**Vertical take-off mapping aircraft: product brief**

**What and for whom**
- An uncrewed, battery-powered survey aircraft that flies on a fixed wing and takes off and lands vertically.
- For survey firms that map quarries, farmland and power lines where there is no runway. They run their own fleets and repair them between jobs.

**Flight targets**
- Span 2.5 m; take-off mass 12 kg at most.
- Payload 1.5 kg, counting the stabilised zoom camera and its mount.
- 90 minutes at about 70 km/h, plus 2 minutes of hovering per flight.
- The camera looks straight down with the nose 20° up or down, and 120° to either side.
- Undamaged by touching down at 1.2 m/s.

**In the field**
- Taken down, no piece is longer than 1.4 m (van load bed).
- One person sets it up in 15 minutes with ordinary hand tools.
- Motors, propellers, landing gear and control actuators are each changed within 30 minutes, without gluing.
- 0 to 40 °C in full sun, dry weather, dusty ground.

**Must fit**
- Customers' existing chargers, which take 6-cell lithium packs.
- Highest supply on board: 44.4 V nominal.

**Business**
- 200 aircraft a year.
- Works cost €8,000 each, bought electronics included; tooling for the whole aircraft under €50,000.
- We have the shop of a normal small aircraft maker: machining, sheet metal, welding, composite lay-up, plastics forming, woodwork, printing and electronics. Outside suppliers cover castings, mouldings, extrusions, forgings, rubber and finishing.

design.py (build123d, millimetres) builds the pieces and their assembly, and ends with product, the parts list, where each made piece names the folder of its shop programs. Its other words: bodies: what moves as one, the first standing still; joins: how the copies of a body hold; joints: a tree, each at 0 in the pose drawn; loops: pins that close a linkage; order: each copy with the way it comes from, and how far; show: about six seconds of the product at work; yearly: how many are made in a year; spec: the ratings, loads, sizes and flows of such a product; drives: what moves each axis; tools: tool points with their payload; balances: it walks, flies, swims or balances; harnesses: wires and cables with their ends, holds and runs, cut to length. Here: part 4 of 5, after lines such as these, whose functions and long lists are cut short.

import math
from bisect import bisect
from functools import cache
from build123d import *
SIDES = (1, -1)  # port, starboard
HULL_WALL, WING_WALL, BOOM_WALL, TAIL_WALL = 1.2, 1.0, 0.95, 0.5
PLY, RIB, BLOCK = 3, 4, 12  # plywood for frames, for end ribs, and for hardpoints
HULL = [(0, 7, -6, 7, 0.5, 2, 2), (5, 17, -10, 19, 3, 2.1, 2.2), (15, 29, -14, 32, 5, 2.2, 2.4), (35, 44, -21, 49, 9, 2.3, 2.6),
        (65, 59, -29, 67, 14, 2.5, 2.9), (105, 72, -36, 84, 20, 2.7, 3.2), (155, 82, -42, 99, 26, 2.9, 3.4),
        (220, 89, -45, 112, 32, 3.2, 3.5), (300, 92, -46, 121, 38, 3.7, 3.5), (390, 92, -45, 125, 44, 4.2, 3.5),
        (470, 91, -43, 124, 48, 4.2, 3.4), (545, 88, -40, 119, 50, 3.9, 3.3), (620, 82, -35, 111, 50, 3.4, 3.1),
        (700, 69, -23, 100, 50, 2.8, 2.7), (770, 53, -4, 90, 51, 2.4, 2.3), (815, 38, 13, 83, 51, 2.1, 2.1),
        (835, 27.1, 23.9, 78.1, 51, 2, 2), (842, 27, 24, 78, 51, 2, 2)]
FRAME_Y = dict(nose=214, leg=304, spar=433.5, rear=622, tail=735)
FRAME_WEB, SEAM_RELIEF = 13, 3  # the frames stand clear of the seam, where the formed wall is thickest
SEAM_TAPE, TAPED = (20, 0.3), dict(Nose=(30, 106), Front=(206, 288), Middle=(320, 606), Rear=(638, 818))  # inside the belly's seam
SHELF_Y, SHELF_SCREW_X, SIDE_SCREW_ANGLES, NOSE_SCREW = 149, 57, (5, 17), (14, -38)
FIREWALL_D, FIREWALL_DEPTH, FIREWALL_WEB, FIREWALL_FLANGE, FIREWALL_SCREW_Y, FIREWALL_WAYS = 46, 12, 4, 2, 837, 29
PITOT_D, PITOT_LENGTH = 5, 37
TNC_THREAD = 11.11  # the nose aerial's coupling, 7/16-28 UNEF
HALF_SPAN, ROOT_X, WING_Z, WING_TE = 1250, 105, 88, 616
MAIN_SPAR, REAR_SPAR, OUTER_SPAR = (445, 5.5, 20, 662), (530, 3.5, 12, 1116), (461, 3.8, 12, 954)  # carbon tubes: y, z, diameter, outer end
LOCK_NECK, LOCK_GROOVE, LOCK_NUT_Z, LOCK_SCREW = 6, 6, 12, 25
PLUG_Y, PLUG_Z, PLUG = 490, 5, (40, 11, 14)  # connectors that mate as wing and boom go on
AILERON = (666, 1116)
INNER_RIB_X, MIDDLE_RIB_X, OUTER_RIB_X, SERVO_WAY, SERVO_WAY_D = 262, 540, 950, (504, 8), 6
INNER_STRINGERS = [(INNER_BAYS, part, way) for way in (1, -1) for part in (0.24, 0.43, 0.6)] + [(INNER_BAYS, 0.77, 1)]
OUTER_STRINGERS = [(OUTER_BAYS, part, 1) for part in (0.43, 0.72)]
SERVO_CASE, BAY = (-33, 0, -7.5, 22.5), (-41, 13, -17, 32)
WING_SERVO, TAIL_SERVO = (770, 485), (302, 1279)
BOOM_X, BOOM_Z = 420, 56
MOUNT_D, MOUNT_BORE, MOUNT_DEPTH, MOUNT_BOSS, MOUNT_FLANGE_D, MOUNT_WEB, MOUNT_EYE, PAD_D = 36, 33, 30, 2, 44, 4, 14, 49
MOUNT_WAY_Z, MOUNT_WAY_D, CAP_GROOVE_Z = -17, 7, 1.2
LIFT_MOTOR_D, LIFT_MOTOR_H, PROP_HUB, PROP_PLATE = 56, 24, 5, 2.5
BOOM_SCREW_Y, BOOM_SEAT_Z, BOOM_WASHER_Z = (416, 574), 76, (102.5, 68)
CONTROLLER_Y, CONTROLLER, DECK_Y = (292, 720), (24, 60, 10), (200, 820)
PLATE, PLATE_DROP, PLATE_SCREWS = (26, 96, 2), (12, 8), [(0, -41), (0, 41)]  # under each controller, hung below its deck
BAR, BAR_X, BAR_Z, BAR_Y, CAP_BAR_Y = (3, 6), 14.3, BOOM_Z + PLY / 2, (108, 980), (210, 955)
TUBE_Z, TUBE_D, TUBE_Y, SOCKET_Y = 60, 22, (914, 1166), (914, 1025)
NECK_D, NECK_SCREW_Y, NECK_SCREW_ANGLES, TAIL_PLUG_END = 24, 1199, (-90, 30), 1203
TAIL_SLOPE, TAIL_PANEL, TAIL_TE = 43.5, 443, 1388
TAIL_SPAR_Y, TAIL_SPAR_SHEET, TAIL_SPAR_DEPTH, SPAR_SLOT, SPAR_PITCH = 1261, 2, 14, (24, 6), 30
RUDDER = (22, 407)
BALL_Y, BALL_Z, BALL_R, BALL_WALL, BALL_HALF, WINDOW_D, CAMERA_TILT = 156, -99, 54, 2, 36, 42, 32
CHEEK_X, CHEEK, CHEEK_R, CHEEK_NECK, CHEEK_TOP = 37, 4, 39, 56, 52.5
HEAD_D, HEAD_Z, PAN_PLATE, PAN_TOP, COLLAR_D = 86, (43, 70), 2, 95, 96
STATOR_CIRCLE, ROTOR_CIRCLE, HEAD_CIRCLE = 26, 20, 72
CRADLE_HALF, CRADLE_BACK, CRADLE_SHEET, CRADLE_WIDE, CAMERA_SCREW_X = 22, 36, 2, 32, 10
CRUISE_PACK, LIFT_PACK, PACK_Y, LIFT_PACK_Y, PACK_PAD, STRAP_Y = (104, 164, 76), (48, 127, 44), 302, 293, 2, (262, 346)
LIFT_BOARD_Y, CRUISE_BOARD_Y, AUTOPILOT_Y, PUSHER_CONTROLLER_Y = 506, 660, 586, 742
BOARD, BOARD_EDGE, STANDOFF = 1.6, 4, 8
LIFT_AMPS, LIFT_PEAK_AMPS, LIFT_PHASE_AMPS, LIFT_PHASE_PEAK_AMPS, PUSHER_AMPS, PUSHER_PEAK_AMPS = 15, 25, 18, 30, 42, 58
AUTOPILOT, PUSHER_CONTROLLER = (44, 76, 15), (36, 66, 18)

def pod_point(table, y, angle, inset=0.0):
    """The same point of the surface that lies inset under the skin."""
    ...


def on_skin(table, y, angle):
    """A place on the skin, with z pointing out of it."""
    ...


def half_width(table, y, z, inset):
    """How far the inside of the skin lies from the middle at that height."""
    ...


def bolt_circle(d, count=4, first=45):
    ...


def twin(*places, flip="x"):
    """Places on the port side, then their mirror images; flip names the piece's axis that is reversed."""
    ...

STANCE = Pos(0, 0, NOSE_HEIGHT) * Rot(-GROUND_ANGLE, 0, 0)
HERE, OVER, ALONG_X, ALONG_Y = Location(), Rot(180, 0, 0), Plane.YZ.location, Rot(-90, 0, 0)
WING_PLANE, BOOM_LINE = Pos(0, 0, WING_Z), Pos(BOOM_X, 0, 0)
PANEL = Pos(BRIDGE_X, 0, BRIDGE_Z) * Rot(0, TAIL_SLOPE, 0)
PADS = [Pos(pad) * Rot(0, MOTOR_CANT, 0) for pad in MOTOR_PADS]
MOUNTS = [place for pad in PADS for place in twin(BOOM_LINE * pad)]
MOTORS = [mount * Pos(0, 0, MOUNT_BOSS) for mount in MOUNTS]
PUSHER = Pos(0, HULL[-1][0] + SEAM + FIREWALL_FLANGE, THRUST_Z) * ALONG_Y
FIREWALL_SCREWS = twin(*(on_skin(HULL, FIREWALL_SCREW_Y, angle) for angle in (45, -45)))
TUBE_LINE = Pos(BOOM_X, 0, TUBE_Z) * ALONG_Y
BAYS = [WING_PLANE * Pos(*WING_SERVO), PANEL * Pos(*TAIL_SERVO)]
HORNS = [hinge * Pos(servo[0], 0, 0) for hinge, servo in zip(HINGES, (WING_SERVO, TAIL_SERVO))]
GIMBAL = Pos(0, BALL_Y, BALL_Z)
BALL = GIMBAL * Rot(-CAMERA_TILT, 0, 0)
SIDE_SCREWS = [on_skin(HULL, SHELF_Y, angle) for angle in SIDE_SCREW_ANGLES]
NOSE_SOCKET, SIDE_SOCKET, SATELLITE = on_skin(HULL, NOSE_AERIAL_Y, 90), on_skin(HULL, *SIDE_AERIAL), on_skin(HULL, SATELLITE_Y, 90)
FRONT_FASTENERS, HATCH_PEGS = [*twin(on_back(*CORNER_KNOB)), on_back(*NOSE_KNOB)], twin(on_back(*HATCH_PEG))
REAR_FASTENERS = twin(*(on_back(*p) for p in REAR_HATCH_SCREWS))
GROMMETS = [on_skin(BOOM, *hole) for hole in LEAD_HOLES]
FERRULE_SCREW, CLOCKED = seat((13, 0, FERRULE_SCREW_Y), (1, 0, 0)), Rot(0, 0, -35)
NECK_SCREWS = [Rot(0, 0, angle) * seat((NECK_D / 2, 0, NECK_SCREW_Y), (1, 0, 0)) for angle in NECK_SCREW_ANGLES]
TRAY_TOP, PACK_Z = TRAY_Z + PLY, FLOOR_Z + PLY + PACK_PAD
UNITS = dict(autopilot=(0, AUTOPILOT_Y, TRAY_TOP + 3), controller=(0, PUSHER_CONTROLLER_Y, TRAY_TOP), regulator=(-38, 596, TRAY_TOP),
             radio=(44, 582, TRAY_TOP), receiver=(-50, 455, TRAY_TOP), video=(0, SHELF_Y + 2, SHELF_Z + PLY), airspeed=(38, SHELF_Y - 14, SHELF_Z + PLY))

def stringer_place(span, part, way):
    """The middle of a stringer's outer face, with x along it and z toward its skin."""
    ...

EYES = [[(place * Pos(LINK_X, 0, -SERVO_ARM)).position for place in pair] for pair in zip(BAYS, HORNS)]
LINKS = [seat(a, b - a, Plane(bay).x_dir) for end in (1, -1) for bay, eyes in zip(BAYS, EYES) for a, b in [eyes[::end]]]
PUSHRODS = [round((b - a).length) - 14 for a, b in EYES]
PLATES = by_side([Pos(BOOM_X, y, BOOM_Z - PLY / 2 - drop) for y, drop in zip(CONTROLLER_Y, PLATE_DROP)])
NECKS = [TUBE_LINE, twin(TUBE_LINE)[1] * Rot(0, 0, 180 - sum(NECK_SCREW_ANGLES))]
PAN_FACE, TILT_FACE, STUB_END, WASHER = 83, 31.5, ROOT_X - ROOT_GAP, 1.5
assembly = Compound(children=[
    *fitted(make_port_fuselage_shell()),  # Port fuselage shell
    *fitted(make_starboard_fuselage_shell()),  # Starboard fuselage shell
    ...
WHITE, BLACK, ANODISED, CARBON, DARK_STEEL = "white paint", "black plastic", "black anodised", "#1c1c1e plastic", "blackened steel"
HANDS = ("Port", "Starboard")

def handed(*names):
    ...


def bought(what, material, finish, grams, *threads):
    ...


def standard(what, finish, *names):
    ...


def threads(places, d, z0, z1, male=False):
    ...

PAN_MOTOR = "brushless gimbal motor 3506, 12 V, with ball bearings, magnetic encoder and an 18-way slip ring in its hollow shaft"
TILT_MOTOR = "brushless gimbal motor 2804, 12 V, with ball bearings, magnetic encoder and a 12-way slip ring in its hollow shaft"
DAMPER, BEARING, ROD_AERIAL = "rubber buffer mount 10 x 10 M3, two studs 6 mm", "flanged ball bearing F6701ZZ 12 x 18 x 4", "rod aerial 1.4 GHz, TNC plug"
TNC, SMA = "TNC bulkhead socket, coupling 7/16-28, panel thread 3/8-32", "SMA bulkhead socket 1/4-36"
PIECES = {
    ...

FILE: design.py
    "Battery strap": bought("hook-and-loop battery strap 20 x 500", "fabric", "black fabric", 9),
    "Autopilot": bought("VTOL autopilot 5 V 2.5 W with inertial sensors, barometer and two power inputs", "plastic", "#d8641e plastic", 60),
    "Servo regulator": bought("switching regulator 7.4 V 8 A, main and reserve inputs to 60 V, short-circuit protected", "aluminium", "#2a56a8 paint", 20),
    "Telemetry radio": bought("telemetry radio 900 MHz, 5 V 2 W", "aluminium", ANODISED, 22),
    "Pilot receiver": bought("radio control receiver 2.4 GHz, 5 V 0.4 W", "plastic", BLACK, 6),
    "Video link": bought("HD video transmitter 1.4 GHz, 12 V 6.5 W, with its own cooling fan", "aluminium", "aluminium", 64),
    "Airspeed sensor": bought("differential pressure airspeed sensor, I2C, 5 V", "plastic", BLACK, 6),
    "Satellite aerial": bought("RTK satellite receiver with compass and safety switch, 5 V", "plastic", BLACK, 36),
    "Pitot tube": bought("pitot-static tube 5 x 71", "aluminium", WHITE, 4),
    "Nose aerial": bought(ROD_AERIAL, "glass fibre", BLACK, 26),
    "Nose aerial plug": bought(ROD_AERIAL, "brass", "nickel", 14, *threads([HERE], TNC_THREAD, 2.5, 11)),
    "Nose aerial socket": bought(TNC, "brass", "nickel", 11, *threads([HERE], TNC_THREAD, 10, 2.5, True), *threads([HERE], 9.5, -10, 0, True)),
    "Nose socket nut": bought("panel nut 3/8-32", "brass", "nickel", 1.5, *threads([HERE], 9.5, 0, 2.5)),
    "Nose socket washer": bought("sealing washer 15 x 9.6 x 1.5", "rubber EPDM", "black rubber", 0.2),
    "Side aerial": bought("hinged whip aerial 900 MHz, SMA plug", "plastic", BLACK, 16, *threads([HERE], 6.35, 2.5, 9)),
    "Side aerial socket": bought(SMA, "brass", "brass", 4, *threads([HERE], 6.35, 8, 2.5, True), *threads([HERE], 6.35, -10, 0, True)),
    "Side socket nut": bought("panel nut 1/4-36", "brass", "brass", 0.4, *threads([HERE], 6.35, 0, 2)),
    "Side socket washer": bought("sealing washer 10 x 6.4 x 1.5", "rubber EPDM", "black rubber", 0.1),
    "Module plug": bought("blind-mate plug, 4 floating contacts 40 A and 6 signal contacts, 60 V", "PA6", "#d8b020 plastic", 12),
    "Module socket": bought("blind-mate socket, 4 floating contacts 40 A and 6 signal contacts, 60 V", "PA6", "#d8b020 plastic", 11),
    "Tail plug": bought("round blind-mate plug, 3 concentric contacts 3 A", "PA6", BLACK, 5),
    "Tail socket": bought("round blind-mate socket, 3 concentric contacts 3 A", "PA6", BLACK, 4),
    "Grommet": bought("rubber grommet for a 12 mm hole, 12 x 9.6", "rubber EPDM", "black rubber", 0.4),
    "Wire bush": bought("nylon shoulder bush 8 x 10 x 1.8, flange 14 x 1", "PA6", "white plastic", 0.2),
    "Potted nut": bought("self-locking knurled brass potting insert M4 x 8, with nylon patch", "brass", "brass", 1.3, *threads([HERE], 4, 0, 8)),
    "Boom washer": bought("large washer ISO 7093, 4.3 x 12 x 1", "stainless steel 304", "stainless steel", 0.8),
    "Leg nut": bought("flanged knurled brass potting insert M4 x 9", "brass", "brass", 1.8, *threads([HERE], 4, -8, 1)),
    "Standoff": bought("hexagon standoff M3 x 8, female-female, 5.5 across flats", "aluminium", "aluminium", 0.4, *threads([HERE], 3, 0, STANDOFF)),
    "Long standoff": bought("hexagon standoff M3 x 12, female-female, 5.5 across flats", "aluminium", "aluminium", 0.6, *threads([HERE], 3, 0, PLATE_DROP[0])),
    "Hatch knob": bought("knurled nylon thumb screw M3 x 6", "PA6", "white plastic", 0.5, *threads([HERE], 3, 0, -6, True)),
    "Wing thumb screw": bought("stainless thumb screw M4 x 25 with white knurled head", "stainless steel 304", "white plastic", 4, *threads([HERE], 4, 0, -LOCK_SCREW, True)),
    "Damper stud": bought(DAMPER, "zinc steel", "zinc steel", 0.9, *threads([HERE], 3, 0, -6, True)),
    "Damper rubber": bought(DAMPER, "rubber NR", "black rubber", 0.6),
    "Pan motor stator": bought(PAN_MOTOR, "aluminium", ANODISED, 42, *threads(bolt_circle(STATOR_CIRCLE), 2.5, PAN_TOP, PAN_TOP - 4.6)),
    "Pan motor rotor": bought(PAN_MOTOR, "steel", ANODISED, 34, *threads(bolt_circle(STATOR_CIRCLE), 2.5, HEAD_Z[1] + PAN_PLATE, HEAD_Z[1] + PAN_PLATE + 4.6)),
    "Tilt motor stator": bought(TILT_MOTOR, "aluminium", ANODISED, 22, *threads(bolt_circle(STATOR_CIRCLE), 2.5, CHEEK_X, CHEEK_X - 4.6)),
    "Tilt motor rotor": bought(TILT_MOTOR, "steel", ANODISED, 20, *threads(bolt_circle(ROTOR_CIRCLE), 2.5, CRADLE_HALF + CRADLE_SHEET, CRADLE_HALF + CRADLE_SHEET + 4.6)),
    "Tilt bearing outer ring": bought(BEARING, "stainless steel 420", "steel", 2),
    "Tilt bearing inner ring": bought(BEARING, "stainless steel 420", "steel", 1.4),
    "Zoom camera": bought("30x zoom block camera with inertial sensor, 12 V 3 W", "aluminium", ANODISED, 150,
                          *threads([Pos(s * CAMERA_SCREW_X, 0, 0) * ALONG_Y for s in SIDES], 3, CRADLE_BACK, CRADLE_BACK - 5)),
    "Camera window": bought("coated optical glass window 42 x 1.5", "glass", "#22242c glass", 5),
    **standard("INSERT M3x4", "brass", "Hatch insert", "Head insert"),
    **standard("ISO7380 M2.5x6", DARK_STEEL, "Pan stator screw", "Pan rotor screw", "Cradle screw"),
    **standard("ISO7380 M2.5x6", "stainless steel", "Neck screw"),
    **standard("ISO7380 M2.5x8", DARK_STEEL, "Tilt stator screw"),
    **standard("ISO7380 M2.5x12", DARK_STEEL, "Side cover screw"),
    **standard("ISO7380 M3x4", "stainless steel", "Ferrule screw"),
    **standard("ISO7380 M3x5", "stainless steel", "Board screw"),
    **standard("ISO7380 M3x6", "stainless steel", "Hatch screw", "Standoff screw", "Plate screw", "Deck screw"),
    **standard("ISO7380 M3x8", "stainless steel", "Cheek screw", "Firewall screw"),
    **standard("ISO7380 M3x12", DARK_STEEL, "Propeller screw"),
    **standard("ISO7380 M4x8", "stainless steel", "Pusher screw"),
    **standard("ISO7380 M4x16", "stainless steel", "Leg screw"),
    **standard("ISO4762 M2x6", DARK_STEEL, "Link screw"),
    **standard("ISO4762 M3x8", "stainless steel", "Motor screw"),
    **standard("ISO4762 M3x12", "stainless steel", "Camera screw"),
    **standard("ISO4762 M4x20", DARK_STEEL, "Rear boom screw"),
    **standard("ISO4762 M4x35", DARK_STEEL, "Front boom screw"),
    **standard("TAPPING 2.2x6.5", DARK_STEEL, "Nose screw", "Servo screw", "Cover screw"),
    **standard("TAPPING 2.2x9.5", "stainless steel", "Shell screw"),
    **standard("TAPPING 2.9x9.5", DARK_STEEL, "Side screw", "Shelf screw", "Head screw"),
    **standard(f"ROD M2x{PUSHRODS[0]}", DARK_STEEL, "Aileron pushrod"),
    **standard(f"ROD M2x{PUSHRODS[1]}", DARK_STEEL, "Ruddervator pushrod"),
    **standard("ORING 30x1.5", "black rubber", "Cap O-ring"),
    **standard("ORING 21x1.5", "black rubber", "Coupling O-ring"),
    **standard("ISO2338 4x20", "stainless steel", "Boom dowel"),
    **standard("ISO4032 M3", "stainless steel", "Damper nut", "Peg nut"),
    **standard("ISO10511 M4", "stainless steel", "Lock nut"),
    **standard("ISO7040 M8", "stainless steel", "Pusher nut"),
    **standard("ISO7089 M8", "stainless steel", "Pusher washer"),
}


# ---------------------------------------------------------------- how it moves

def c(name, *numbers):
    return [f"{name}-{n}" for n in numbers or (1,)]


def some(name, count, batch=1):
    """The copies of one pattern: its batch-th set of count."""
    return c(name, *range(count * (batch - 1) + 1, count * batch + 1))


def point(*local, on=HERE, side=1):
    """A point of the airframe, in the product's frame."""
    p = (on * Pos(*local or (0, 0, 0))).position
    return [round(v, 3) for v in (STANCE * Pos(side * p.X, p.Y, p.Z)).position]


def way(*local, on=HERE, side=1):
    a, b = ((STANCE * on * Pos(*p)).position for p in ((0, 0, 0), local or (0, 0, 1)))
    return [round(v, 6) for v in (side * (b - a).X, (b - a).Y, (b - a).Z)]


ROTOR_NAMES = [f"{end} {hand.lower()} rotor" for end in ("front", "rear") for hand in HANDS]
PROPELLERS = ["Right-turning propeller-1", "Left-turning propeller-1", "Left-turning propeller-2", "Right-turning propeller-2"]
SURFACES = [(2 * kind + k + 1, hand, name, kind, SIDES[k]) for kind, name in enumerate(("aileron", "ruddervator")) for k, hand in enumerate(HANDS)]
BODIES = {
    "airframe": [],
    "pusher": [*c("Pusher motor cap"), *c("Pusher motor bell"), *c("Pusher propeller"), *c("Pusher washer"), *c("Pusher nut")],
    "gimbal fork": [*c("Pan motor rotor"), *c("Pan plate"), *c("Fork head"), *c("Tilt motor stator"), *c("Tilt bearing outer ring"), *some("Pan rotor screw", 4),
                    *some("Head screw", 4), *some("Head insert", 4), *some("Fork cheek", 2), *some("Cheek screw", 4), *some("Side cover", 2),
                    *some("Side cover screw", 16), *some("Tilt stator screw", 4), *c("Wire bush")],
    "camera ball": [*c("Tilt motor rotor"), *c("Tilt bearing inner ring"), *c("Tilt trunnion"), *c("Camera cradle"), *c("Zoom camera"), *c("Ball rear"),
                    *c("Ball front"), *c("Camera window"), *some("Cradle screw", 8), *some("Camera screw", 2), *some("Shell screw", 4)],
}
JOINTS = [
    {"name": "pusher", "type": "hinge", "on": "airframe", "moves": "pusher", "at": point(0, 0, 20, on=PUSHER), "axis": way(on=PUSHER)},
    {"name": "camera pan", "type": "hinge", "on": "airframe", "moves": "gimbal fork", "at": point(0, 0, PAN_FACE, on=GIMBAL), "axis": way(), "range": [-150, 150]},
    {"name": "camera tilt", "type": "hinge", "on": "gimbal fork", "moves": "camera ball", "at": point(on=GIMBAL), "axis": [1, 0, 0],
     "range": [CAMERA_TILT - 90, CAMERA_TILT + 120]},  # 30 past straight down, so that it holds the nadir at any pitch
]
DRIVES = [
    {"joint": "pusher", "by": ["Pusher motor base-1", "Pusher motor cap-1"], "rated": 0.8, "peak": 1.1, "speed": 54000},
    {"joint": "camera pan", "by": ["Pan motor stator-1", "Pan motor rotor-1"], "rated": 0.06, "peak": 0.1, "speed": 120},
    {"joint": "camera tilt", "by": ["Tilt motor stator-1", "Tilt motor rotor-1"], "rated": 0.03, "peak": 0.05, "speed": 120},
]
LOOPS = []
for n, (name, motor) in enumerate(zip(ROTOR_NAMES, MOTORS), 1):
    BODIES[name] = [*c("Lift motor cap", n), *c("Lift motor bell", n), PROPELLERS[n - 1], *c("Propeller plate", n), *some("Propeller screw", 2, n)]
    JOINTS.append({"name": name, "type": "hinge", "on": "airframe", "moves": name, "at": point(0, 0, 10, on=motor), "axis": way(on=motor)})
    DRIVES.append({"joint": name, "by": [*c("Lift motor base", n), *c("Lift motor cap", n)], "rated": 0.65, "peak": 1.1, "speed": 48000})
for n, hand, name, kind, side in SURFACES:
    surface, axis = f"{hand.lower()} {name}", way(side, 0, 0, on=BAYS[kind], side=side)
    BODIES[surface] = [f"{hand} {name}-1", *c("Control horn", n), *c("Link screw", n + 4), *c("Link ball", n + 4)]
    BODIES[surface + " servo"] = [*c("Servo arm", n), *c("Link screw", n), *c("Link ball", n)]
    BODIES[surface + " pushrod"] = [*c(name.capitalize() + " pushrod", n - 2 * kind), *c("Ball link", n, n + 4)]
    throw = (20, 25)[kind]
    JOINTS += [{"name": surface + " servo", "type": "hinge", "on": "airframe", "moves": surface + " servo", "at": point(on=BAYS[kind], side=side), "axis": axis, "range": [-throw, throw]},
               {"name": surface + " pushrod", "type": "hinge", "on": surface + " servo", "moves": surface + " pushrod", "at": point(*EYES[kind][0], side=side), "axis": axis},
               {"name": surface, "type": "hinge", "on": "airframe", "moves": surface, "at": point(on=HORNS[kind], side=side), "axis": axis, "range": [-throw, throw],
                "flexes": f"{hand} {name} hinge-1"}]
    LOOPS.append({"between": [surface + " pushrod", surface], "at": point(*EYES[kind][1], side=side), "axis": axis})
    DRIVES.append({"joint": surface + " servo", "by": [*c("Servo case", n), *c("Servo arm", n)], "rated": 0.3, "peak": 0.8, "speed": 400})


def flying(lift, pusher, roll, pitch, yaw, pan, tilt):
    return {**{name: lift * hand for name, hand in zip(ROTOR_NAMES, (-1, 1, 1, -1))}, "pusher": pusher, "camera pan": pan, "camera tilt": tilt,
            "port aileron servo": roll, "starboard aileron servo": -roll, "port ruddervator servo": pitch + yaw, "starboard ruddervator servo": pitch - yaw}


SHOW = [{"move": flying(1080, 0, 0, 0, 0, 0, CAMERA_TILT), "seconds": 1.5, "steady": True},  # lift-off
        {"move": flying(1800, 720, 0, -25, 0, -80, 70), "seconds": 1.2, "steady": True},  # transition
        {"move": flying(1800, 1800, 20, 0, 20, 80, 80), "seconds": 1.4, "steady": True},  # a turn, the camera tracking
        {"move": flying(1800, 2700, -20, 0, -20, 0, CAMERA_TILT + 90), "seconds": 1.2, "steady": True},  # mapping, looking straight down
        {"move": flying(2520, 2880, 0, 0, 0, 0, 0), "seconds": 1.2, "steady": True}]  # landing


# ---------------------------------------------------------------- how it goes together

def glue(first, *others, how="glue"):
    number = lambda name: name if name[-1].isdigit() else name + "-1"
    return [[number(first), number(other), how] for other in others]


def locked(threaded, screws):
    """Medium-strength thread lock; the screws are shared out evenly among the threaded pieces. It stands as glue"""
    return [[threaded[k * len(threaded) // len(screws)], screw, "glue"] for k, screw in enumerate(screws)]


def put(names, *local, on=HERE, side=1, travel=40):
    """A step: the copies come from that way (z if none is given)."""
    names = [names if names[0] == "@" or names[-1].isdigit() else names + "-1"] if isinstance(names, str) else names
    return {"put": names, "from": way(*local, on=on, side=side), "travel": travel}


def each(name, places, first=1, travel=15):
    return [put(c(name, n), on=place, travel=travel) for n, place in enumerate(places, first)]


def led(name, *moves):
    """A step along several moves, from its place outward."""
    return {"put": [name], "path": [way(*move) for move in moves]}


def group(name, first, *steps):
    return {"group": name, "steps": [{"put": put(first)["put"]}, *steps]}


UP, DOWN, FORE, AFT, OUT, IN = (0, 0, 1), (0, 0, -1), (0, -1, 0), (0, 1, 0), (1, 0, 0), (-1, 0, 0)
SHELLS, TAPES = handed("fuselage shell"), [f"{name} seam tape-1" for name in TAPED]
JOINS = [
    *glue(*SHELLS),
    *(join for shell in SHELLS for join in glue(shell, "Nose frame", "Leg frame", "Spar frame", "Rear frame", "Tail frame", "Firewall seat", "Gimbal deck", "Nose block", *TAPES,
                                                "Nose aerial doubler", "Front hatch rim", "Rear hatch rim", *some("Leg doubler", 2), "Gimbal collar", "Satellite aerial seat")),
    *glue("Battery floor", "Nose frame", "Leg frame", "Spar frame"), *glue("Avionics tray", "Spar frame", "Rear frame", "Tail frame"), *glue("Gimbal deck", "Nose frame"),
    *glue("Leg doubler-1", "Leg frame", *some("Leg nut", 4)), *glue("Leg doubler-2", "Rear frame", *some("Leg nut", 4, 2)),
    *(join for brace in some("Front leg brace", 4) for join in glue(brace, "Leg doubler-1", "Leg frame", "Battery floor")),
    *(join for brace in some("Rear leg brace", 4) for join in glue(brace, "Leg doubler-2", "Rear frame", "Avionics tray")),
    *glue("Spar frame", "Main sleeve", *some("Spar saddle", 2), *some("Lock block", 2)), *glue("Main sleeve", *some("Spar saddle", 2)),
    *glue("Pitot tube", "Nose block"), *glue("Camera window", "Ball front"), *glue("Nose aerial", "Nose aerial plug"),
    *glue("Pan plate", "Wire bush"), *glue("Tail spar", "Bridge nose strip"), *glue(*some("Bridge rib", 2)),
    # Double-sided mounting tape, which is peeled off to change a unit
    *glue("Avionics tray", "Autopilot pad", "Pusher controller", "Servo regulator", "Telemetry radio", "Pilot receiver"), *glue("Autopilot", "Autopilot pad"),
    *glue("Nose shelf", "Video link", "Airspeed sensor"), *glue("Satellite aerial", "Satellite aerial seat"), *glue("Battery floor", "Battery pad"),
    # Straps closed by hook and loop
    *(join for strap in some("Battery strap", 2) for join in glue(strap, "Battery floor", "Cruise battery", *some("Lift battery", 2), how="tie")),
    # Knurled inserts, melted in
    *glue("Front hatch rim", *some("Hatch insert", 3), how="press"), *glue("Rear hatch rim", *c("Hatch insert", 4, 5, 6, 7), how="press"),
    *glue("Fork head", *some("Head insert", 4), how="press"),
    # Retaining compound of a strength that can be drawn apart
    *glue("Tilt bearing outer ring", "Fork cheek-2"), *glue("Tilt bearing inner ring", "Tilt trunnion"),
    *locked(some("Lift motor base", 4), some("Motor screw", 16)), *locked(some("Lift motor cap", 4), some("Propeller screw", 8)),
    *locked(c("Pusher motor base"), some("Pusher screw", 4)), *locked(some("Servo arm", 4) + some("Control horn", 4), some("Link screw", 8)),
    *locked(some("Leg nut", 8), some("Leg screw", 8)), *locked(some("Damper stud", 8), some("Damper nut", 8)), *locked(some("Tube ferrule", 2), some("Ferrule screw", 2)),
    *locked(c("Pan motor stator") + c("Pan motor rotor") + c("Tilt motor stator"), some("Pan stator screw", 4) + some("Pan rotor screw", 4) + some("Tilt stator screw", 4)),
    *locked(c("Tilt motor rotor") + c("Tilt trunnion"), some("Cradle screw", 8)),
    *locked(c("Firewall"), some("Firewall screw", 4)), *locked(some("Pod ferrule", 2), some("Neck screw", 4)), *locked(some("Peg nut", 2), some("Hatch screw", 2)),
    *locked(some("Standoff", 12), some("Standoff screw", 12)), *locked(some("Standoff", 12), some("Board screw", 12)),
]


def fit_servo(n, hand, name, kind, side):
    axes = dict(on=BAYS[kind], side=side)
    return [put(f"{hand} servo mount-{kind + 1}", *DOWN, **axes), put([*c("Servo case", n), *c("Servo arm", n)], *DOWN, **axes), put(c("Servo screw", n, n + 4), *DOWN, **axes)]


def fit_surface(n, hand, name, kind, side):
    """Hinges a control surface on the closed skins, and links it to its servo."""
    axes, rod = dict(on=BAYS[kind], side=side), f"{hand.lower()} {name} rod"
    JOINS.extend(glue(*c(name.capitalize() + " pushrod", n - 2 * kind), *c("Ball link", n, n + 4)))  # thread lock, once the length is set
    JOINS.extend([*glue(f"{hand} {name} hinge", f"{hand} {('upper wing', 'outer tail')[kind]} skin", f"{hand} {name}"), *glue(f"{hand} {name}", *c("Control horn", n))])
    return [put(f"{hand} {name} hinge", **axes), put(f"{hand} {name}", *DOWN, **axes),
            put(c("Control horn", n), *DOWN, **axes), put(c("Servo cover", n), *DOWN, **axes), put(c("Cover screw", n, n + 4, n + 8, n + 12), *DOWN, **axes),
            group(rod, c(name.capitalize() + " pushrod", n - 2 * kind), put(c("Ball link", n) + c("Link ball", n), *DOWN, on=LINKS[kind], side=side),
                  put(c("Ball link", n + 4) + c("Link ball", n + 4), on=LINKS[kind], side=side)),
            put("@" + rod, *DOWN, **axes), put(c("Link screw", n, n + 4), *OUT, **axes, travel=10)]


def wing(k, hand, side):
    upper, lower, main, rear, outer = f"{hand} upper wing skin", f"{hand} lower wing skin", f"Main spar-{k}", f"Rear spar-{k}", f"Outer spar-{k}"
    ribs = [f"{name} rib-{k}" for name in ("Root", "Inner", "Boom", "Middle", "Inner hinge", "Servo", "Outer", "Outer hinge")]
    JOINS.extend([*glue(upper, lower, *ribs), *glue(lower, *ribs), *glue(main, *ribs[:5], f"Main joiner stop-{k}"), *glue(rear, *ribs, f"Rear joiner stop-{k}"),
                  *glue(outer, main, *ribs[4:7]), *glue(f"Wing nose strip-{k}", upper, lower, *ribs),
                  *glue(f"Aileron web-{k}", upper, lower, *ribs[4:]), *glue(ribs[0], f"Lock pin-{k}", f"Module plug-{k}"), *glue(ribs[5], f"{hand} servo mount-1"),
                  *glue(ribs[2], f"Module socket-{k + 2}", f"Potted nut-{k + 2}", f"Boom washer-{k}", *some("Boom dowel", 2, k)),
                  *glue(f"{hand} shelf bracket", f"{hand} fuselage shell"),
                  *glue(f"Root rib-{k + 2}", f"{hand} fuselage shell", "Main sleeve", "Rear sleeve", f"Module socket-{k}")])
    stringers = []
    for name, lines, crossed in (("Inner stringer", INNER_STRINGERS, ribs[1:2]), ("Outer stringer", OUTER_STRINGERS, ribs[3:7])):
        for copy, line in zip(some(name, len(lines), k), lines):
            JOINS.extend(glue(copy, upper if line[2] > 0 else lower, *crossed))
            stringers.append(put(copy, on=stringer_place(*line), side=side))
    return group(f"{hand.lower()} wing", ribs[2], put(f"Module socket-{k + 2}", *IN, side=side), put([f"Potted nut-{k + 2}", *some("Boom dowel", 2, k)], *DOWN), put(f"Boom washer-{k}"),
                 put([main, rear], *OUT, side=side, travel=330), put([f"Main joiner stop-{k}", f"Rear joiner stop-{k}"], *IN, side=side, travel=350),
                 put(ribs[1], *IN, side=side, travel=170), put(ribs[0], *IN, side=side), put([f"Lock pin-{k}", f"Module plug-{k}"], *OUT, side=side, travel=60),
                 *(put(piece, *OUT, side=side, travel=480) for piece in (ribs[3], outer, *ribs[4:])), put(f"Aileron web-{k}"), put(f"Wing nose strip-{k}", *DOWN),
                 *stringers, *fit_servo(*SURFACES[k - 1]), put(lower, *DOWN), put(upper), *fit_surface(*SURFACES[k - 1]))


def fit_controller(n):
    """Hangs a controller, on its plate, under its deck."""
    posts = some("Long standoff", 2, n) if n < 3 else some("Standoff", 2, n + 4)
    JOINS.extend([*glue(f"Controller plate-{n}", f"Lift controller-{n}"),  # heat-conducting tape
                  *locked(posts, some("Deck screw", 2, n)), *locked(posts, some("Plate screw", 2, n))])
    return [put(posts, *DOWN), put(some("Deck screw", 2, n)), group(f"controller {n}", f"Controller plate-{n}", put(f"Lift controller-{n}")),
            put(f"@controller {n}", *DOWN), put(some("Plate screw", 2, n), *DOWN)]


def boom(k, hand, side):
    upper, lower, ends = f"{hand} upper boom shell", f"{hand} lower boom shell", (k, k + 2)
    front, rear, socket, axes = f"Front hardpoint-{k}", f"Rear hardpoint-{k}", f"Tube socket-{k}", dict(on=MOUNTS[0], side=side)
    decks, mounts = [f"Front controller deck-{k}", f"Rear controller deck-{k}"], [f"Motor mount-{k}", f"Rear motor mount-{k}"]
    bars, caps, inside = some("Boom bar", 2, k), some("Boom cap bar", 2, k), [front, rear, socket, *decks, *mounts]
    JOINS.extend([*glue(lower, upper, *inside), *glue(upper, *inside), *glue(f"Plug deck-{k}", front, rear, upper, f"Module plug-{k + 2}"),
                  *glue(front, f"Potted nut-{k}"), *glue(rear, f"Boom washer-{k + 2}"), *glue(f"Tail tube-{k}", socket, f"Tube ferrule-{k}", f"Tail socket-{k}")])
    for bar, cap in zip(bars, caps):
        JOINS.extend([*glue(bar, *inside), *glue(cap, bar, front, rear, socket, mounts[1])])
    for n, mount in zip(ends, mounts):
        JOINS.extend(glue(f"Cap O-ring-{n}", f"Mount cap-{n}", mount, how="press"))  # the grip of the squeezed rubber
    return group(f"{hand.lower()} boom", lower, *(put(c("Grommet", n), on=place, side=side) for n, place in zip(ends, GROMMETS)),
                 put([front, rear, socket, *mounts]), put(f"Potted nut-{k}"), put(f"Boom washer-{k + 2}", *FORE), put(decks), put(bars, *FORE, travel=900), put(caps, *AFT, travel=820),
                 *(step for n in ends for step in fit_controller(n)),
                 group(f"{hand.lower()} boom plug", f"Plug deck-{k}", put(f"Module plug-{k + 2}", *DOWN)), put(f"@{hand.lower()} boom plug"),
                 put(f"Tail tube-{k}", *AFT, travel=120), put(f"Tail socket-{k}", *AFT), put(f"Tube ferrule-{k}", *AFT),
                 put(f"Ferrule screw-{k}", on=TUBE_LINE * CLOCKED * FERRULE_SCREW, side=side), put(upper, travel=50),
                 *(put([f"Lift motor {part}-{n}" for part in ("base", "winding", "bell", "cap")], **axes) for n in ends),
                 *(put(some("Motor screw", 4, n), *DOWN, **axes, travel=50) for n in ends),
                 *(step for n in ends for step in (group(f"cap {n}", f"Mount cap-{n}", put(f"Cap O-ring-{n}", **axes)), put(f"@cap {n}", *DOWN, **axes))))


def tail_ribs(k):
    return [f"{name} tail rib-{k}" for name in ("Upper", "Second", "Third", "Lower")]


def tail_frame(k, hand, side):
    behind, ahead = [*tail_ribs(k), f"Bridge rib-{k}", f"Rear tail knee-{k}"], [f"Front tail knee-{k}", f"Tail nose strip-{k}"]
    JOINS.extend([*glue("Tail spar", *behind, *ahead, f"{hand} servo mount-2", f"Tail pod-{k}"), *glue(f"Ruddervator web-{k}", *tail_ribs(k))])
    return [put(behind, *AFT), *(put(piece, *FORE) for piece in ahead), put(f"Ruddervator web-{k}", *AFT), *fit_servo(*SURFACES[k + 1])]


def tail_side(k, hand, side):
    """The servo's lead is drawn through pod and ferrule as they go on; the plug is soldered to it outside, and pushed home last."""
    outer, inner, top, under = (f"{hand} {name} skin" for name in ("outer tail", "inner tail", "upper bridge", "lower bridge"))
    corner, axes = ["Tail spar", f"Front tail knee-{k}", f"Rear tail knee-{k}"], dict(on=PANEL, side=side)
    JOINS.extend([*glue(outer, inner), *glue(top, under), *glue(f"Pod ferrule-{k}", f"Tail pod-{k}"),
                  *(join for skin in (top, under) for join in glue(skin, *corner, f"Bridge rib-{k}", "Bridge nose strip")),
                  *(join for skin in (outer, inner) for join in glue(skin, *corner, *tail_ribs(k), f"Tail nose strip-{k}", f"Ruddervator web-{k}", f"Tail pod-{k}"))])
    return [put(under, *DOWN), put(top), put(inner, *DOWN, **axes), put(outer, **axes), put(f"Tail pod-{k}", *OUT, **axes),
            group(f"{hand.lower()} coupling", f"Pod ferrule-{k}", put(f"Coupling O-ring-{k}", *AFT, travel=70), put(f"Coupling ring-{k}", *AFT, travel=95)),
            put(f"@{hand.lower()} coupling", *FORE, travel=45), put(f"Tail plug-{k}", *FORE, travel=50),
            *each("Neck screw", [NECKS[k - 1] * place for place in NECK_SCREWS], 2 * k - 1), *fit_surface(*SURFACES[k + 1])]


BOTH = [(k + 1, HANDS[k], SIDES[k]) for k in (0, 1)]
ORDER = [
    # the skeleton, on its legs
    {"put": c("Spar frame")}, put("Battery floor", *FORE), put([*c("Nose frame"), *c("Leg frame")], *DOWN, travel=110), put("Avionics tray", *AFT),
    put([*c("Rear frame"), *c("Tail frame")], *AFT, travel=160), put(some("Standoff", 8)), put(some("Standoff screw", 8), *DOWN, travel=60),
    put(some("Front leg brace", 4) + some("Rear leg brace", 4), *DOWN),
    *(step for k in (1, 2) for step in (group(f"leg seat {k}", f"Leg doubler-{k}", put(some("Leg nut", 4, k))), put(f"@leg seat {k}", *DOWN))),
    put([*c("Front leg bow"), *c("Rear leg bow")], *DOWN), put(some("Leg screw", 8), *DOWN),
    put("Pusher controller", *AFT, travel=70), put([*c("Servo regulator"), *c("Telemetry radio"), *c("Pilot receiver")]),
    put([*c("Lift power board"), *c("Cruise power board")], travel=20), put(some("Board screw", 8), travel=20),
    group("gimbal isolator", "Gimbal deck", *(put([*c("Damper stud", n, n + 4), *c("Damper rubber", n)]) for n in (1, 2, 3, 4)), put(some("Damper nut", 4), *DOWN),
          put("Damper plate"), put(some("Damper nut", 4, 2)), put(some("Standoff", 4, 3)), put(some("Standoff screw", 4, 3), *DOWN)),
    put("@gimbal isolator", *FORE), put("Main sleeve", *AFT), put(some("Spar saddle", 2), *AFT), put("Root rib-3", *OUT), put("Rear sleeve", *IN), put("Root rib-4", *IN),
    put("Module socket-1", *IN), put("Module socket-2", *OUT),
    # the shells close on it
    put(SHELLS[0], *OUT, travel=120), put([*c("Front hatch rim"), *c("Rear hatch rim"), *c("Nose block"), *c("Nose aerial doubler")], *IN, travel=100), put("Port shelf bracket", *IN),
    put("Firewall seat", *IN, travel=60), put(SHELLS[1], *IN, travel=120), put("Starboard shelf bracket", *OUT), {"put": TAPES, "in_place": "threaded"},
    group("pusher drive", "Firewall", put([f"Pusher motor {part}-1" for part in ("base", "winding", "bell", "cap")], *AFT), put(some("Pusher screw", 4), *FORE)),
    put("@pusher drive", *AFT), *each("Firewall screw", FIREWALL_SCREWS),
    *each("Side screw", twin(*SIDE_SCREWS)), *each("Nose screw", twin(on_skin(HULL, *NOSE_SCREW))), *each("Hatch insert", FRONT_FASTENERS + REAR_FASTENERS),
    *(group(f"wing lock {k}", f"Lock block-{k}", put(f"Lock nut-{k}", *AFT)) for k in (1, 2)),
    *(led(f"@wing lock {k}", (0, 0, -28), (-50 * side, -80, 0), (0, 0, 90)) for k, _, side in BOTH), put("Gimbal collar", *DOWN), put("Pitot tube", *FORE),
    put("Nose aerial socket", on=NOSE_SOCKET), *(led(f"Nose socket {part}-1", -10 * Plane(NOSE_SOCKET).z_dir, (0, 70, 0), (0, 0, 80)) for part in ("washer", "nut")),
    put("Side aerial socket", on=SIDE_SOCKET), *(led(f"Side socket {part}-1", -10 * Plane(SIDE_SOCKET).z_dir, (-50, 10, 0), (0, 0, 90)) for part in ("washer", "nut")),
    put("Satellite aerial seat", on=SATELLITE), put("Satellite aerial", on=SATELLITE),
    # the gimbal
    group("gimbal", "Camera cradle", put([*c("Tilt motor rotor"), *c("Tilt motor stator")], *OUT), put(some("Cradle screw", 4), *IN, travel=10),
          put("Tilt trunnion", *IN), put(some("Cradle screw", 4, 2), *OUT, travel=10), put("Zoom camera", *FORE, on=BALL, travel=60),
          put("Ball rear", *AFT, on=BALL, travel=50), put(some("Camera screw", 2), *AFT, on=BALL), put("Ball front", *FORE, on=BALL, travel=60),
          put([*some("Shell screw", 4), *c("Camera window")], *FORE, on=BALL), put("Fork cheek-1", *OUT), put(some("Tilt stator screw", 4), *OUT),
          group("fork head", "Fork head", put(some("Head insert", 2), *OUT), put(some("Head insert", 2, 2), *IN)), put("@fork head"), put(some("Cheek screw", 2), *OUT),
          group("bearing cheek", "Fork cheek-2", put([*c("Tilt bearing outer ring"), *c("Tilt bearing inner ring")], *OUT)), put("@bearing cheek", *IN),
          put(some("Cheek screw", 2, 2), *IN),
          group("pan drive", "Pan plate", put([*c("Pan motor rotor"), *c("Pan motor stator")]), put([*some("Pan rotor screw", 4), "Wire bush-1"], *DOWN)), put("@pan drive"),
          put(some("Head screw", 4)), put("Side cover-1", *OUT), put(some("Side cover screw", 8), *OUT), put("Side cover-2", *IN), put(some("Side cover screw", 8, 2), *IN)),
    put("@gimbal", *DOWN, travel=60), put(some("Pan stator screw", 4)), put("Gimbal board", travel=120), put(some("Board screw", 4, 3)),
    # avionics, through the hatches
    put("Autopilot pad", travel=130), put("Autopilot", travel=130),
    group("nose avionics", "Nose shelf", put([*c("Video link"), *c("Airspeed sensor")])), led("@nose avionics", (0, 0, 20), (0, 52, 0), (0, 0, 80)), put(some("Shelf screw", 2), travel=12),
    put("Battery pad", *FORE, travel=5), led("Cruise battery-1", (0, 0, 50), (0, -22, 0), (0, 0, 120)),
    *(led(f"Lift battery-{k}", (0, -14, 0), (0, 0, 90)) for k in (1, 2)), {"put": some("Battery strap", 2), "in_place": "threaded"},
    put("Rear hatch"), *each("Hatch screw", REAR_FASTENERS, 3),
    # in the field: wings, booms, tail, propellers and aerials; then the pack plugs, and the front hatch over them
    put([*c("Main joiner"), *c("Rear joiner")], *OUT, travel=560),
    *(step for k, hand, side in BOTH for step in (wing(k, hand, side), put(f"@{hand.lower()} wing", *OUT, side=side, travel=350))), put(some("Wing thumb screw", 2)),
    *(step for k, hand, side in BOTH for step in (boom(k, hand, side), put(f"@{hand.lower()} boom", *DOWN))), put(some("Front boom screw", 2)), put(some("Rear boom screw", 2), *DOWN, travel=50),

    group("tail", "Tail spar", *tail_frame(*BOTH[0]), *tail_frame(*BOTH[1]), put("Bridge nose strip", *FORE), *tail_side(*BOTH[0]), *tail_side(*BOTH[1])),
    put("@tail", *AFT),
    *(step for n, motor in enumerate(MOTORS, 1) for step in (put(PROPELLERS[n - 1], on=motor), put(c("Propeller plate", n), on=motor), put(some("Propeller screw", 2, n), on=motor))),
    put("Pusher propeller", *AFT), put("Pusher washer", *AFT), put("Pusher nut", *AFT),
    put([*c("Nose aerial plug"), *c("Nose aerial")], on=NOSE_SOCKET), put("Side aerial", on=SIDE_SOCKET),
    group("front hatch", "Front hatch", *each("Hatch screw", HATCH_PEGS), *each("Peg nut", [peg * OVER for peg in HATCH_PEGS])),
    put("@front hatch", travel=70), *each("Hatch knob", FRONT_FASTENERS),
]


# ---------------------------------------------------------------- wiring
# Rails:  44.4 V 60 A  (peak 100) two lift packs in series > lift power board > for each rotor a 30 A fuse, wing root, boom, 60 A controller > lift motor
#         21.6 V 45 A  (peak 61) cruise pack > cruise power board > 60 A fuse > 120 A controller > pusher motor; 5 A fuse > servo regulator
#         7.4 V 8 A    servo regulator, with the lift packs in reserve > autopilot's rail > wing roots > aileron servos, and through booms and tail plugs > ruddervator servos
#         12 V 2 A     cruise power board > video link and gimbal board (two DRV8313 > pan and tilt motors; 3.3 V for their encoders; camera)
#         5 V 2 A      from each power board to its own input of the autopilot > satellite receiver, radio, pilot's receiver, airspeed sensor
# Stop:   the safety switch in the satellite receiver, or the pilot's kill switch, ends all five throttle signals; the pack plugs, uppermost under the front hatch, cut the power.

def socket(on, by, at, out, row=OUT, **more):
    return {"on": on if on[-1].isdigit() else on + "-1", "by": by, "at": at, "out": out, "row": row, **more}


def socket_at(on, by, place, at, out, row=OUT, **more):
    """The same, given in a piece's own axes."""
    origin = place.position
    return socket(on, by, (place * Pos(at)).position, (place * Pos(out)).position - origin, (place * Pos(row)).position - origin, **more)


def pilot(by, x, y):
    return socket("Autopilot", by, (x, AUTOPILOT_Y + y, UNITS["autopilot"][2] + AUTOPILOT[2]), UP, keyed="labelled")


def header(board, reference, out=UP):
    return {"board": f"{board} board-1", "ref": reference, "out": out, "keyed": "labelled"}


def controller_pads(n, x, y, pitch):
    """Solder pads on top of a lift controller, which is wired while the boom is open."""
    pads = PLATES[n - 1].position.project_to_plane(Plane.YZ) + (x, y, CONTROLLER[2])
    return socket(f"Lift controller-{n}", "solder", pads, Vector(0, math.copysign(1, y), 1).normalized(), pitch=pitch)


def cups(on, x, z, out, group, **more):
    """A blind-mate connector's solder cups, each under heat-shrink sleeve: the front rotor's pair (-1), the signals (0), the rear rotor's pair (1)."""
    return socket(on, "solder", (x, PLUG_Y + 12 * group, z), out, AFT, pitch=6 if group else 2, **more)


def pack_plug(pack, at, out, row, **more):
    return socket(pack, "XT90", at, out, row, mm2=8.4, **more)


def held(on, at, along=AFT, by="tape"):
    return {"by": by, "on": on if on[-1].isdigit() else on + "-1", "at": at, "along": along}


def tied(on, at, along=AFT, **more):
    return {"tie": on, "at": at, "along": along, **more}


def cores(a, b, size, *nets):
    """Wires between two ends. A net is (name, colour, amps); pins count on from the number that an end carries, or from 1."""
    (a, i), (b, j) = ((end, 1) if isinstance(end, str) else end for end in (a, b))
    return [[name, f"{a}.{i + k}", f"{b}.{j + k}", f"{size} {colour}", amps] for k, (name, colour, amps) in enumerate(nets)]


def supply(rail, amps, minus="GND"):
    return (minus, "black", amps), (rail, "red", amps)


def signals(names):
    return [(name, ("white", "yellow", "green", "blue")[k % 4], 0.02) for k, name in enumerate(names.split())]


def fed(rail, amps, names):
    return (rail, "red", amps), *signals(names), ("GND", "black", amps)


def phases(motor, amps):
    return [(f"{motor}_{phase}", "black", amps) for phase in "UVW"]


def harness(name, after, ends, runs, wires=(), holds=None, cables=(), on=HERE, side=1):
    """Adds a harness whose places are given in the axes on, for the port side; a run that ends in a cover's name is covered."""
    def placed(item):
        return {key: (point if key == "at" else way)(*v, on=on, side=side) if key in ("at", "out", "row", "along", "exit") else v for key, v in item.items()}

    def laid(run):
        via = [step if isinstance(step, (str, int)) else point(*step, on=on, side=side) for step in run]
        return {"via": via[:-1], "cover": via[-1]} if via[-1] in ("twisted", "braid", "sleeve") else via

    HARNESSES.append({"name": name, "after": put(after)["put"][0], "ends": {key: placed(end) for key, end in ends.items()}, "runs": [laid(run) for run in runs],
                      "holds": {key: placed(hold) for key, hold in (holds or {}).items()}, "wires": list(wires), "cables": list(cables)})


def link(name, after, a, b, via, size, *nets, **axes):
    """One lead between two ends; without nets, size is a ready-made cable and its diameter."""
    harness(name, after, {"a": a, "b": b}, [["a", *via, "b"]], cores("a", "b", size, *nets),
            cables=[] if nets else [{"kind": size[0], "d": size[1], "from": "a", "to": "b"}], **axes)


HARNESSES = []
SIGNAL, SERVO_WIRE, FINE, COAX, HOSE = "AWG28 silicone", "AWG24 silicone", "AWG30 PTFE flex", ("coax", 1.8), ("silicone hose", 3.5)
PACK_WIRE, PUSHER_WIRE, LIFT_WIRE, PHASE_WIRE = (f"AWG{gauge} silicone" for gauge in (8, 10, 12, 14))
PACK_TOP, PACK_PLUG_Y = PACK_Z + CRUISE_PACK[2] + LIFT_PACK[2], 310
# Signal pins at the wing roots and booms: 1, 2 servo rail; 3 ruddervator; 4 front and 5 rear throttle; 6 aileron.
LIFT_PLUG, CRUISE_PLUG = (24, PACK_PLUG_Y, PACK_TOP + 7), (58, PACK_PLUG_Y, PACK_TOP - 3)
LAST_ON = "Side aerial-1"  # the pack plugs stay apart until it is on, so that no rotor can start in the hands that fit it
for k, hand, side in BOTH:
    p = hand[0]
    rail = supply("+7V4", 1.2, "SERVO_GND")
    front, rear, tail, aileron = signals(f"{p}_FRONT {p}_REAR {p}_TAIL {p}_AILERON")
    stub, root = (f"Module socket-{k}", STUB_END - PLUG[2], WING_Z + PLUG_Z, IN), (f"Module plug-{k}", ROOT_X + PLUG[2], PLUG_Z, OUT)
    pylon, under = (f"Module socket-{k + 2}", BOOM_X - PLUG[1] / 2, -1.8, IN), (f"Module plug-{k + 2}", 0, BOOM_SEAT_Z - PLUG[2], DOWN)
    link(f"{hand} lift pack lead", "Battery strap-2", socket(f"Lift battery-{k}", "lead", (LIFT_PLUG[0], LIFT_PACK_Y + 6 - LIFT_PACK[1] / 2, PACK_TOP), (0, 0.8, 0.6)),
         pack_plug(f"Lift battery-{k}", LIFT_PLUG, FORE, OUT, amps=70, mates=f"Lift supply.{hand}", after=LAST_ON),
         [58], PACK_WIRE, *supply(("MID", "PACK")[k - 1], 4 * LIFT_AMPS, ("GND", "MID")[k - 1]), side=side)
    link(f"{hand} root signals", "Autopilot", pilot("Dupont 2x3", 12, -33), cups(*stub, 0), [60, "sleeve", 110, (16, 502, 92), (50, PLUG_Y, 97)],
         SERVO_WIRE, *rail, tail, front, rear, aileron, holds={"sleeve": held("Rear sleeve", (8, REAR_SPAR[0], 83.3), FORE)}, side=side)
    harness(f"{hand} wing signals", f"Servo screw-{k}",
            {"root": cups(*root, 0), "boom": cups(*pylon, 0),
             "servo": socket(f"Servo case-{k}", "JST PH 3", (WING_SERVO[0] + SERVO_CASE[0], WING_SERVO[1] + 15, -1), IN, AFT)},
            [["root", 150, "rib"], ["rib", 150, "boom"], ["rib", 150, "way", "twisted"], ["way", 128, "middle", "twisted"], ["middle", 130, "hinge", "twisted"],
             ["hinge", 80, "servo", "twisted"]],
            cores("root", "boom", SERVO_WIRE, *rail, tail, front, rear) + cores("root", "servo", SERVO_WIRE, *rail) + cores(("root", 6), ("servo", 3), SERVO_WIRE, aileron),
            {"rib": held(f"Inner rib-{k}", (INNER_RIB_X + PLY, 487, 10), OUT, "glue"), "way": held(f"Boom rib-{k}", (BOOM_X - BLOCK / 2 - 0.5, *SERVO_WAY), OUT, "glue"),
             "middle": held(f"Middle rib-{k}", (MIDDLE_RIB_X, SERVO_WAY[0], 0), OUT, "glue"),
             "hinge": held(f"Inner hinge rib-{k}", (AILERON[0] - RIB / 2, SERVO_WAY[0], 0), OUT, "glue")}, on=WING_PLANE, side=side)
    harness(f"{hand} boom signals", f"Tail tube-{k}",
            {"plug": cups(*under, 0, after=under[0]), "front": controller_pads(k, -8, 24, 2.5), "rear": controller_pads(k + 2, -8, -24, 2.5),
             "tail": socket(f"Tail socket-{k}", "solder", (0, TUBE_Y[1] - 14, TUBE_Z), FORE, pitch=2.5)},
            [["plug", 110, (-8, 470, 52), (-9, BOOM_SCREW_Y[0], 60), "fore", "twisted"], ["fore", 80, "front", "twisted"],
             ["plug", 135, (-8, 510, 52), (-9, BOOM_SCREW_Y[1], 61), "aft"], ["aft", 95, "rear", "twisted"], ["aft", 145, (-9, 660, 70), (0, 715, 73), "side", "twisted"],
             ["side", 130, (10, 815, 70), "mount", "twisted"], ["mount", 330, (0, 900, 63), (0, 930, TUBE_Z), "tail", "braid"]],
            cores("plug", "tail", SERVO_WIRE, *rail, tail)
            + [wire for pin_number, end, throttle in ((4, "front", front), (5, "rear", rear))
               for wire in cores("plug", end, SIGNAL, ("SERVO_GND", "black", 0.02)) + cores(("plug", pin_number), (end, 2), SIGNAL, throttle)],
            {"fore": held(f"Front controller deck-{k}", (-9, 390, 59), FORE), "aft": held(f"Rear controller deck-{k}", (-9, 610, 59.5)),
             "side": held(f"Boom cap bar-{3 * k - 2}", (BAR_X - 1.5, 745, BAR_Z + 2 * BAR[1] + 1.7)),
             "mount": held(f"Rear motor mount-{k}", (PADS[1] * Pos(0, -MOUNT_BORE / 2, MOUNT_WAY_Z)).position, AFT, "glue")}, on=BOOM_LINE, side=side)
    for end, toward, name in ((0, 1, "front"), (1, -1, "rear")):
        n, motor, eye = k + 2 * end, PADS[end] * Pos(0, 0, MOUNT_BOSS) * Rot(0, 0, -35 * toward), Plane(GROMMETS[end])
        lift, deck = supply(f"{p}_{name.upper()}_44V", LIFT_AMPS), f"{name.capitalize()} controller deck-{k}"
        link(f"{hand} {name} root feed", "Autopilot", header("Lift power", f"J{n}"), cups(*stub, -toward), [115, ((42, 492, 68), (28, 512, 80))[end]], LIFT_WIRE, *lift, side=side)
        link(f"{hand} {name} wing feed", f"Servo screw-{k}", cups(*root, -toward), cups(*pylon, -toward), [148, "rib", 150], LIFT_WIRE, *lift,
             holds={"rib": held(f"Inner rib-{k}", (INNER_RIB_X + PLY, (478, 495)[end], 1.6), OUT, "glue")}, on=WING_PLANE, side=side)
        link(f"{hand} {name} boom feed", f"Tail tube-{k}", cups(*under, -toward, after=under[0]), controller_pads(n, 3.5, 16 * toward, 8),
             [(110, 120)[end], (2, PLUG_Y - 35 * toward, 49), ((3, 8.2)[end], BOOM_SCREW_Y[end], (61, 62.3)[end]), "deck", (77, 100)[end]], LIFT_WIRE, *lift,
             holds={"deck": held(deck, (5, BOOM_SCREW_Y[end] - 36 * toward, BAR_Z + 5), (0, -toward, 0))}, on=BOOM_LINE, side=side)
        harness(f"{hand} {name} motor leads", f"Tail tube-{k}",
                {"a": controller_pads(n, 0, -16 * toward, 7),
                 "b": socket_at(f"Lift motor base-{n}", "bullet", motor, (1.5 - LIFT_MOTOR_D / 2, 0, 1.8), IN, AFT, pitch=5.5, after=f"Motor screw-{4 * n}")},
                [["a", (58, 66)[end], "deck", (85, 67)[end], (3, DECK_Y[end] - 4 * toward, 62), "eye"],
                 ["eye", (75, 78)[end], eye.origin + (-11, -2 * toward, -7), eye.origin + (-21, -3 * toward, 6), eye.origin + (-20, -6 * toward, 25), "b", "sleeve"]],
                cores("a", "b", PHASE_WIRE, *phases(f"{p}_{name.upper()}", LIFT_PHASE_AMPS)),
                {"deck": held(deck, (3, DECK_Y[end] + 22 * toward, BAR_Z + 4.2), (0, -toward, 0)), "eye": held(f"Grommet-{n}", eye.origin, (eye.z_dir + (-0.45, 0, 0)).normalized(), "glue")}, on=BOOM_LINE, side=side)
    link(f"{hand} ruddervator lead", f"Servo screw-{k + 2}", socket(f"Tail plug-{k}", "solder", (TAIL_PANEL, TAIL_PLUG_END, 0), AFT, pitch=2.5),
         socket(f"Servo case-{k + 2}", "JST PH 3", (TAIL_SERVO[0] + SERVO_CASE[0], TAIL_SERVO[1] + 15, -1), IN, AFT),
         [185, (TAIL_PANEL, TAIL_SPAR_Y - 10, 0), (TAIL_PANEL, TAIL_SPAR_Y + 15, 0), (TAIL_PANEL + 7, 1315, 0), (TAIL_PANEL + 1, 1328, 0), (TAIL_PANEL - 8, 1310, 0), "rib",
          125, "mount", 85, (256, 1319, 0), (246, 1306, 0)], SERVO_WIRE, *rail, tail,
         holds={"rib": held(f"Lower tail rib-{k}", (RUDDER[1] + RIB / 2, 1306, -1.6), IN, "glue"),
                "mount": held(f"{hand} servo mount-2", (TAIL_SERVO[0] - 10, TAIL_SERVO[1] + BAY[3] + 1.8, 0), IN, "glue")}, on=PANEL, side=side)

harness("Lift supply", "Autopilot",
        {**{hand: pack_plug(f"Lift battery-{k}", (side * LIFT_PLUG[0], *LIFT_PLUG[1:]), AFT, (side, 0, 0), amps=70, mates=f"{hand} lift pack lead.b", after=LAST_ON)
            for k, hand, side in BOTH}, "board": header("Lift power", "J7")},
        [*([hand, 105, (20 * side, 378, 107), "fork"] for _, hand, side in BOTH), ["fork", 27, "frame"], ["frame", 80, "board"]],
        [[net, a, b, f"{PACK_WIRE} {colour}", 4 * LIFT_AMPS]
         for net, a, b, colour in (("GND", "Port.1", "board.1", "black"), ("MID", "Port.2", "Starboard.1", "blue"), ("PACK", "Starboard.2", "board.2", "red"))],
        {"fork": {"at": (0, 407.5, 76), "along": (0, 0.85, -0.5)}, "frame": held("Spar frame", (0, FRAME_Y["spar"], WING_Z - 18.5))})
link("Cruise pack lead", "Battery strap-2", socket("Cruise battery", "lead", (CRUISE_PACK[0] / 2, 232, 42), (0.6, 0, 0.8), AFT),
     pack_plug("Lift battery-1", CRUISE_PLUG, FORE, UP, mates="Cruise supply.a", keyed="another type than the lift packs'", after=LAST_ON), [92, (63, 255, 82)], PACK_WIRE, *supply("PACK", PUSHER_AMPS + 3))
link("Cruise supply", "Autopilot", pack_plug("Lift battery-1", CRUISE_PLUG, AFT, UP, mates="Cruise pack lead.b", after=LAST_ON), header("Cruise power", "J1"),
     [125, (64, 380, 85), "frame", 140, "wall", 150, (54, 622, 56), (36, 658, 52)], PACK_WIRE, *supply("PACK", PUSHER_AMPS + 3),
     holds={"frame": held("Spar frame", (72, FRAME_Y["spar"], 50)), "wall": held(SHELLS[0], (half_width(HULL, 566, 50, HULL_WALL) - 6.6, 566, 50))})
link("Pusher supply", "Autopilot", socket("Pusher controller", "lead", (2, 714, 25), UP), header("Cruise power", "J2"), [100, (-7, 698, 56)], PACK_WIRE, *supply("PUSHER_22V", PUSHER_AMPS))
for phase, (x, z) in zip(phases("PUSHER", PUSHER_AMPS), bolt_circle(FIREWALL_WAYS, first=0)):  # 5.5 mm bullets, which are unplugged with the firewall drawn out
    link(f"Pusher phase {phase[0][-1]}", "Firewall seat", socket("Pusher controller", "lead", (0.8 * x, 771, 25), UP),
         socket("Pusher motor base", "bullet", PUSHER.position + (x, 0, z), FORE, mm2=6), [110, (1.4 * x, 772, 60 + z / 2), (1.2 * x, 795, 62 + z / 2)], PUSHER_WIRE, phase)
link("Pusher throttle", "Autopilot", socket("Pusher controller", "lead", (-13, 712, 25), UP), pilot("Dupont 2", -12, 31), [130, (-18, 700, 52), (-16, 635, 56)],
     SIGNAL, ("SERVO_GND", "black", 0.02), *signals("PUSHER"))
link("Regulator supply", "Autopilot", socket("Servo regulator", "lead", (-38, 615, 19), UP), header("Cruise power", "J3"), [85, (-35, 642, 52)], "AWG20 silicone", *supply("SERVO_IN", 2))
link("Regulator reserve", "Autopilot", socket("Servo regulator", "lead", (-38, 574, 13), FORE), header("Lift power", "J6"), [85, (-44, 540, 48)], "AWG20 silicone", *supply("RESERVE", 1))
link("Servo rail", "Autopilot", socket("Servo regulator", "lead", (-38, 577, 19), UP), pilot("XT30", -12, 16), [70, (-27, 590, 50)], "AWG20 silicone", *supply("+7V4", 5, "SERVO_GND"))
for board, reference, rail, y, via in (("Cruise", "J4", "+5VA", 31, [38, (15, 627, 38)]), ("Lift", "J5", "+5VB", -23, [80, (34, 545, 42)])):
    link(f"{board} power monitor", "Autopilot", header(f"{board} power", reference), pilot("JST GH 6", 12, y), via, "AWG26",
         (rail, "red", 0.6), *fed(rail, 0.6, f"{board}_I {board}_V".upper()), ("GND", "black", 0.6))
link("Satellite receiver lead", "Autopilot", socket_at("Satellite aerial", "lead", SATELLITE, (0, 0, 1.5), DOWN), pilot("JST GH 8", 8, 16),
     [25, "frame", 150, (10, 690, 70), (7, 620, 50)], SIGNAL, *fed("+5V", 0.2, "GPS_TX GPS_RX SCL SDA SAFETY SAFETY_LAMP"),
     holds={"frame": held("Tail frame", pod_point(HULL, FRAME_Y["tail"], 90, FRAME_WEB + 2.2), FORE)})
link("Radio lead", "Autopilot", socket("Telemetry radio", "JST GH 4", (42, 565, 18), UP), pilot("JST GH 4", 12, -6), [55, (27, 573, 40)], SIGNAL, *fed("+5V", 0.4, "RADIO_TX RADIO_RX"))
link("Receiver lead", "Autopilot", socket("Pilot receiver", "JST GH 3", (-50, 470, 11), AFT), pilot("JST GH 3", -12, -23), [135, (-50, 535, 12), (-30, 555, 38)], SIGNAL, *fed("+5V", 0.1, "SBUS"))
link("Radio aerial lead", "Autopilot", socket("Telemetry radio", "U.FL", (44, 600, 18), UP, exit=AFT), socket_at("Side aerial socket", "lead", SIDE_SOCKET, (0, 0, -10), DOWN), [60, (46, 626, 32)], COAX)
link("Video aerial lead", "@nose avionics", socket("Video link", "SMA", (0, SHELF_Y - 23, 46), FORE), socket_at("Nose aerial socket", "lead", NOSE_SOCKET, (0, 0, -10), DOWN), [55], COAX)
link("Pitot hose", "@nose avionics", socket("Airspeed sensor", "fitting", (34, SHELF_Y - 25, 44), FORE), socket("Pitot tube", "fitting", (0, 34, 0), AFT), [115], HOSE)
link("Static hose", "@nose avionics", socket("Airspeed sensor", "fitting", (42, SHELF_Y - 25, 44), FORE), socket("Pitot tube", "fitting", (PITOT_D / 2, 30, 0), OUT, UP), [125, (34, 62, 14)], HOSE)
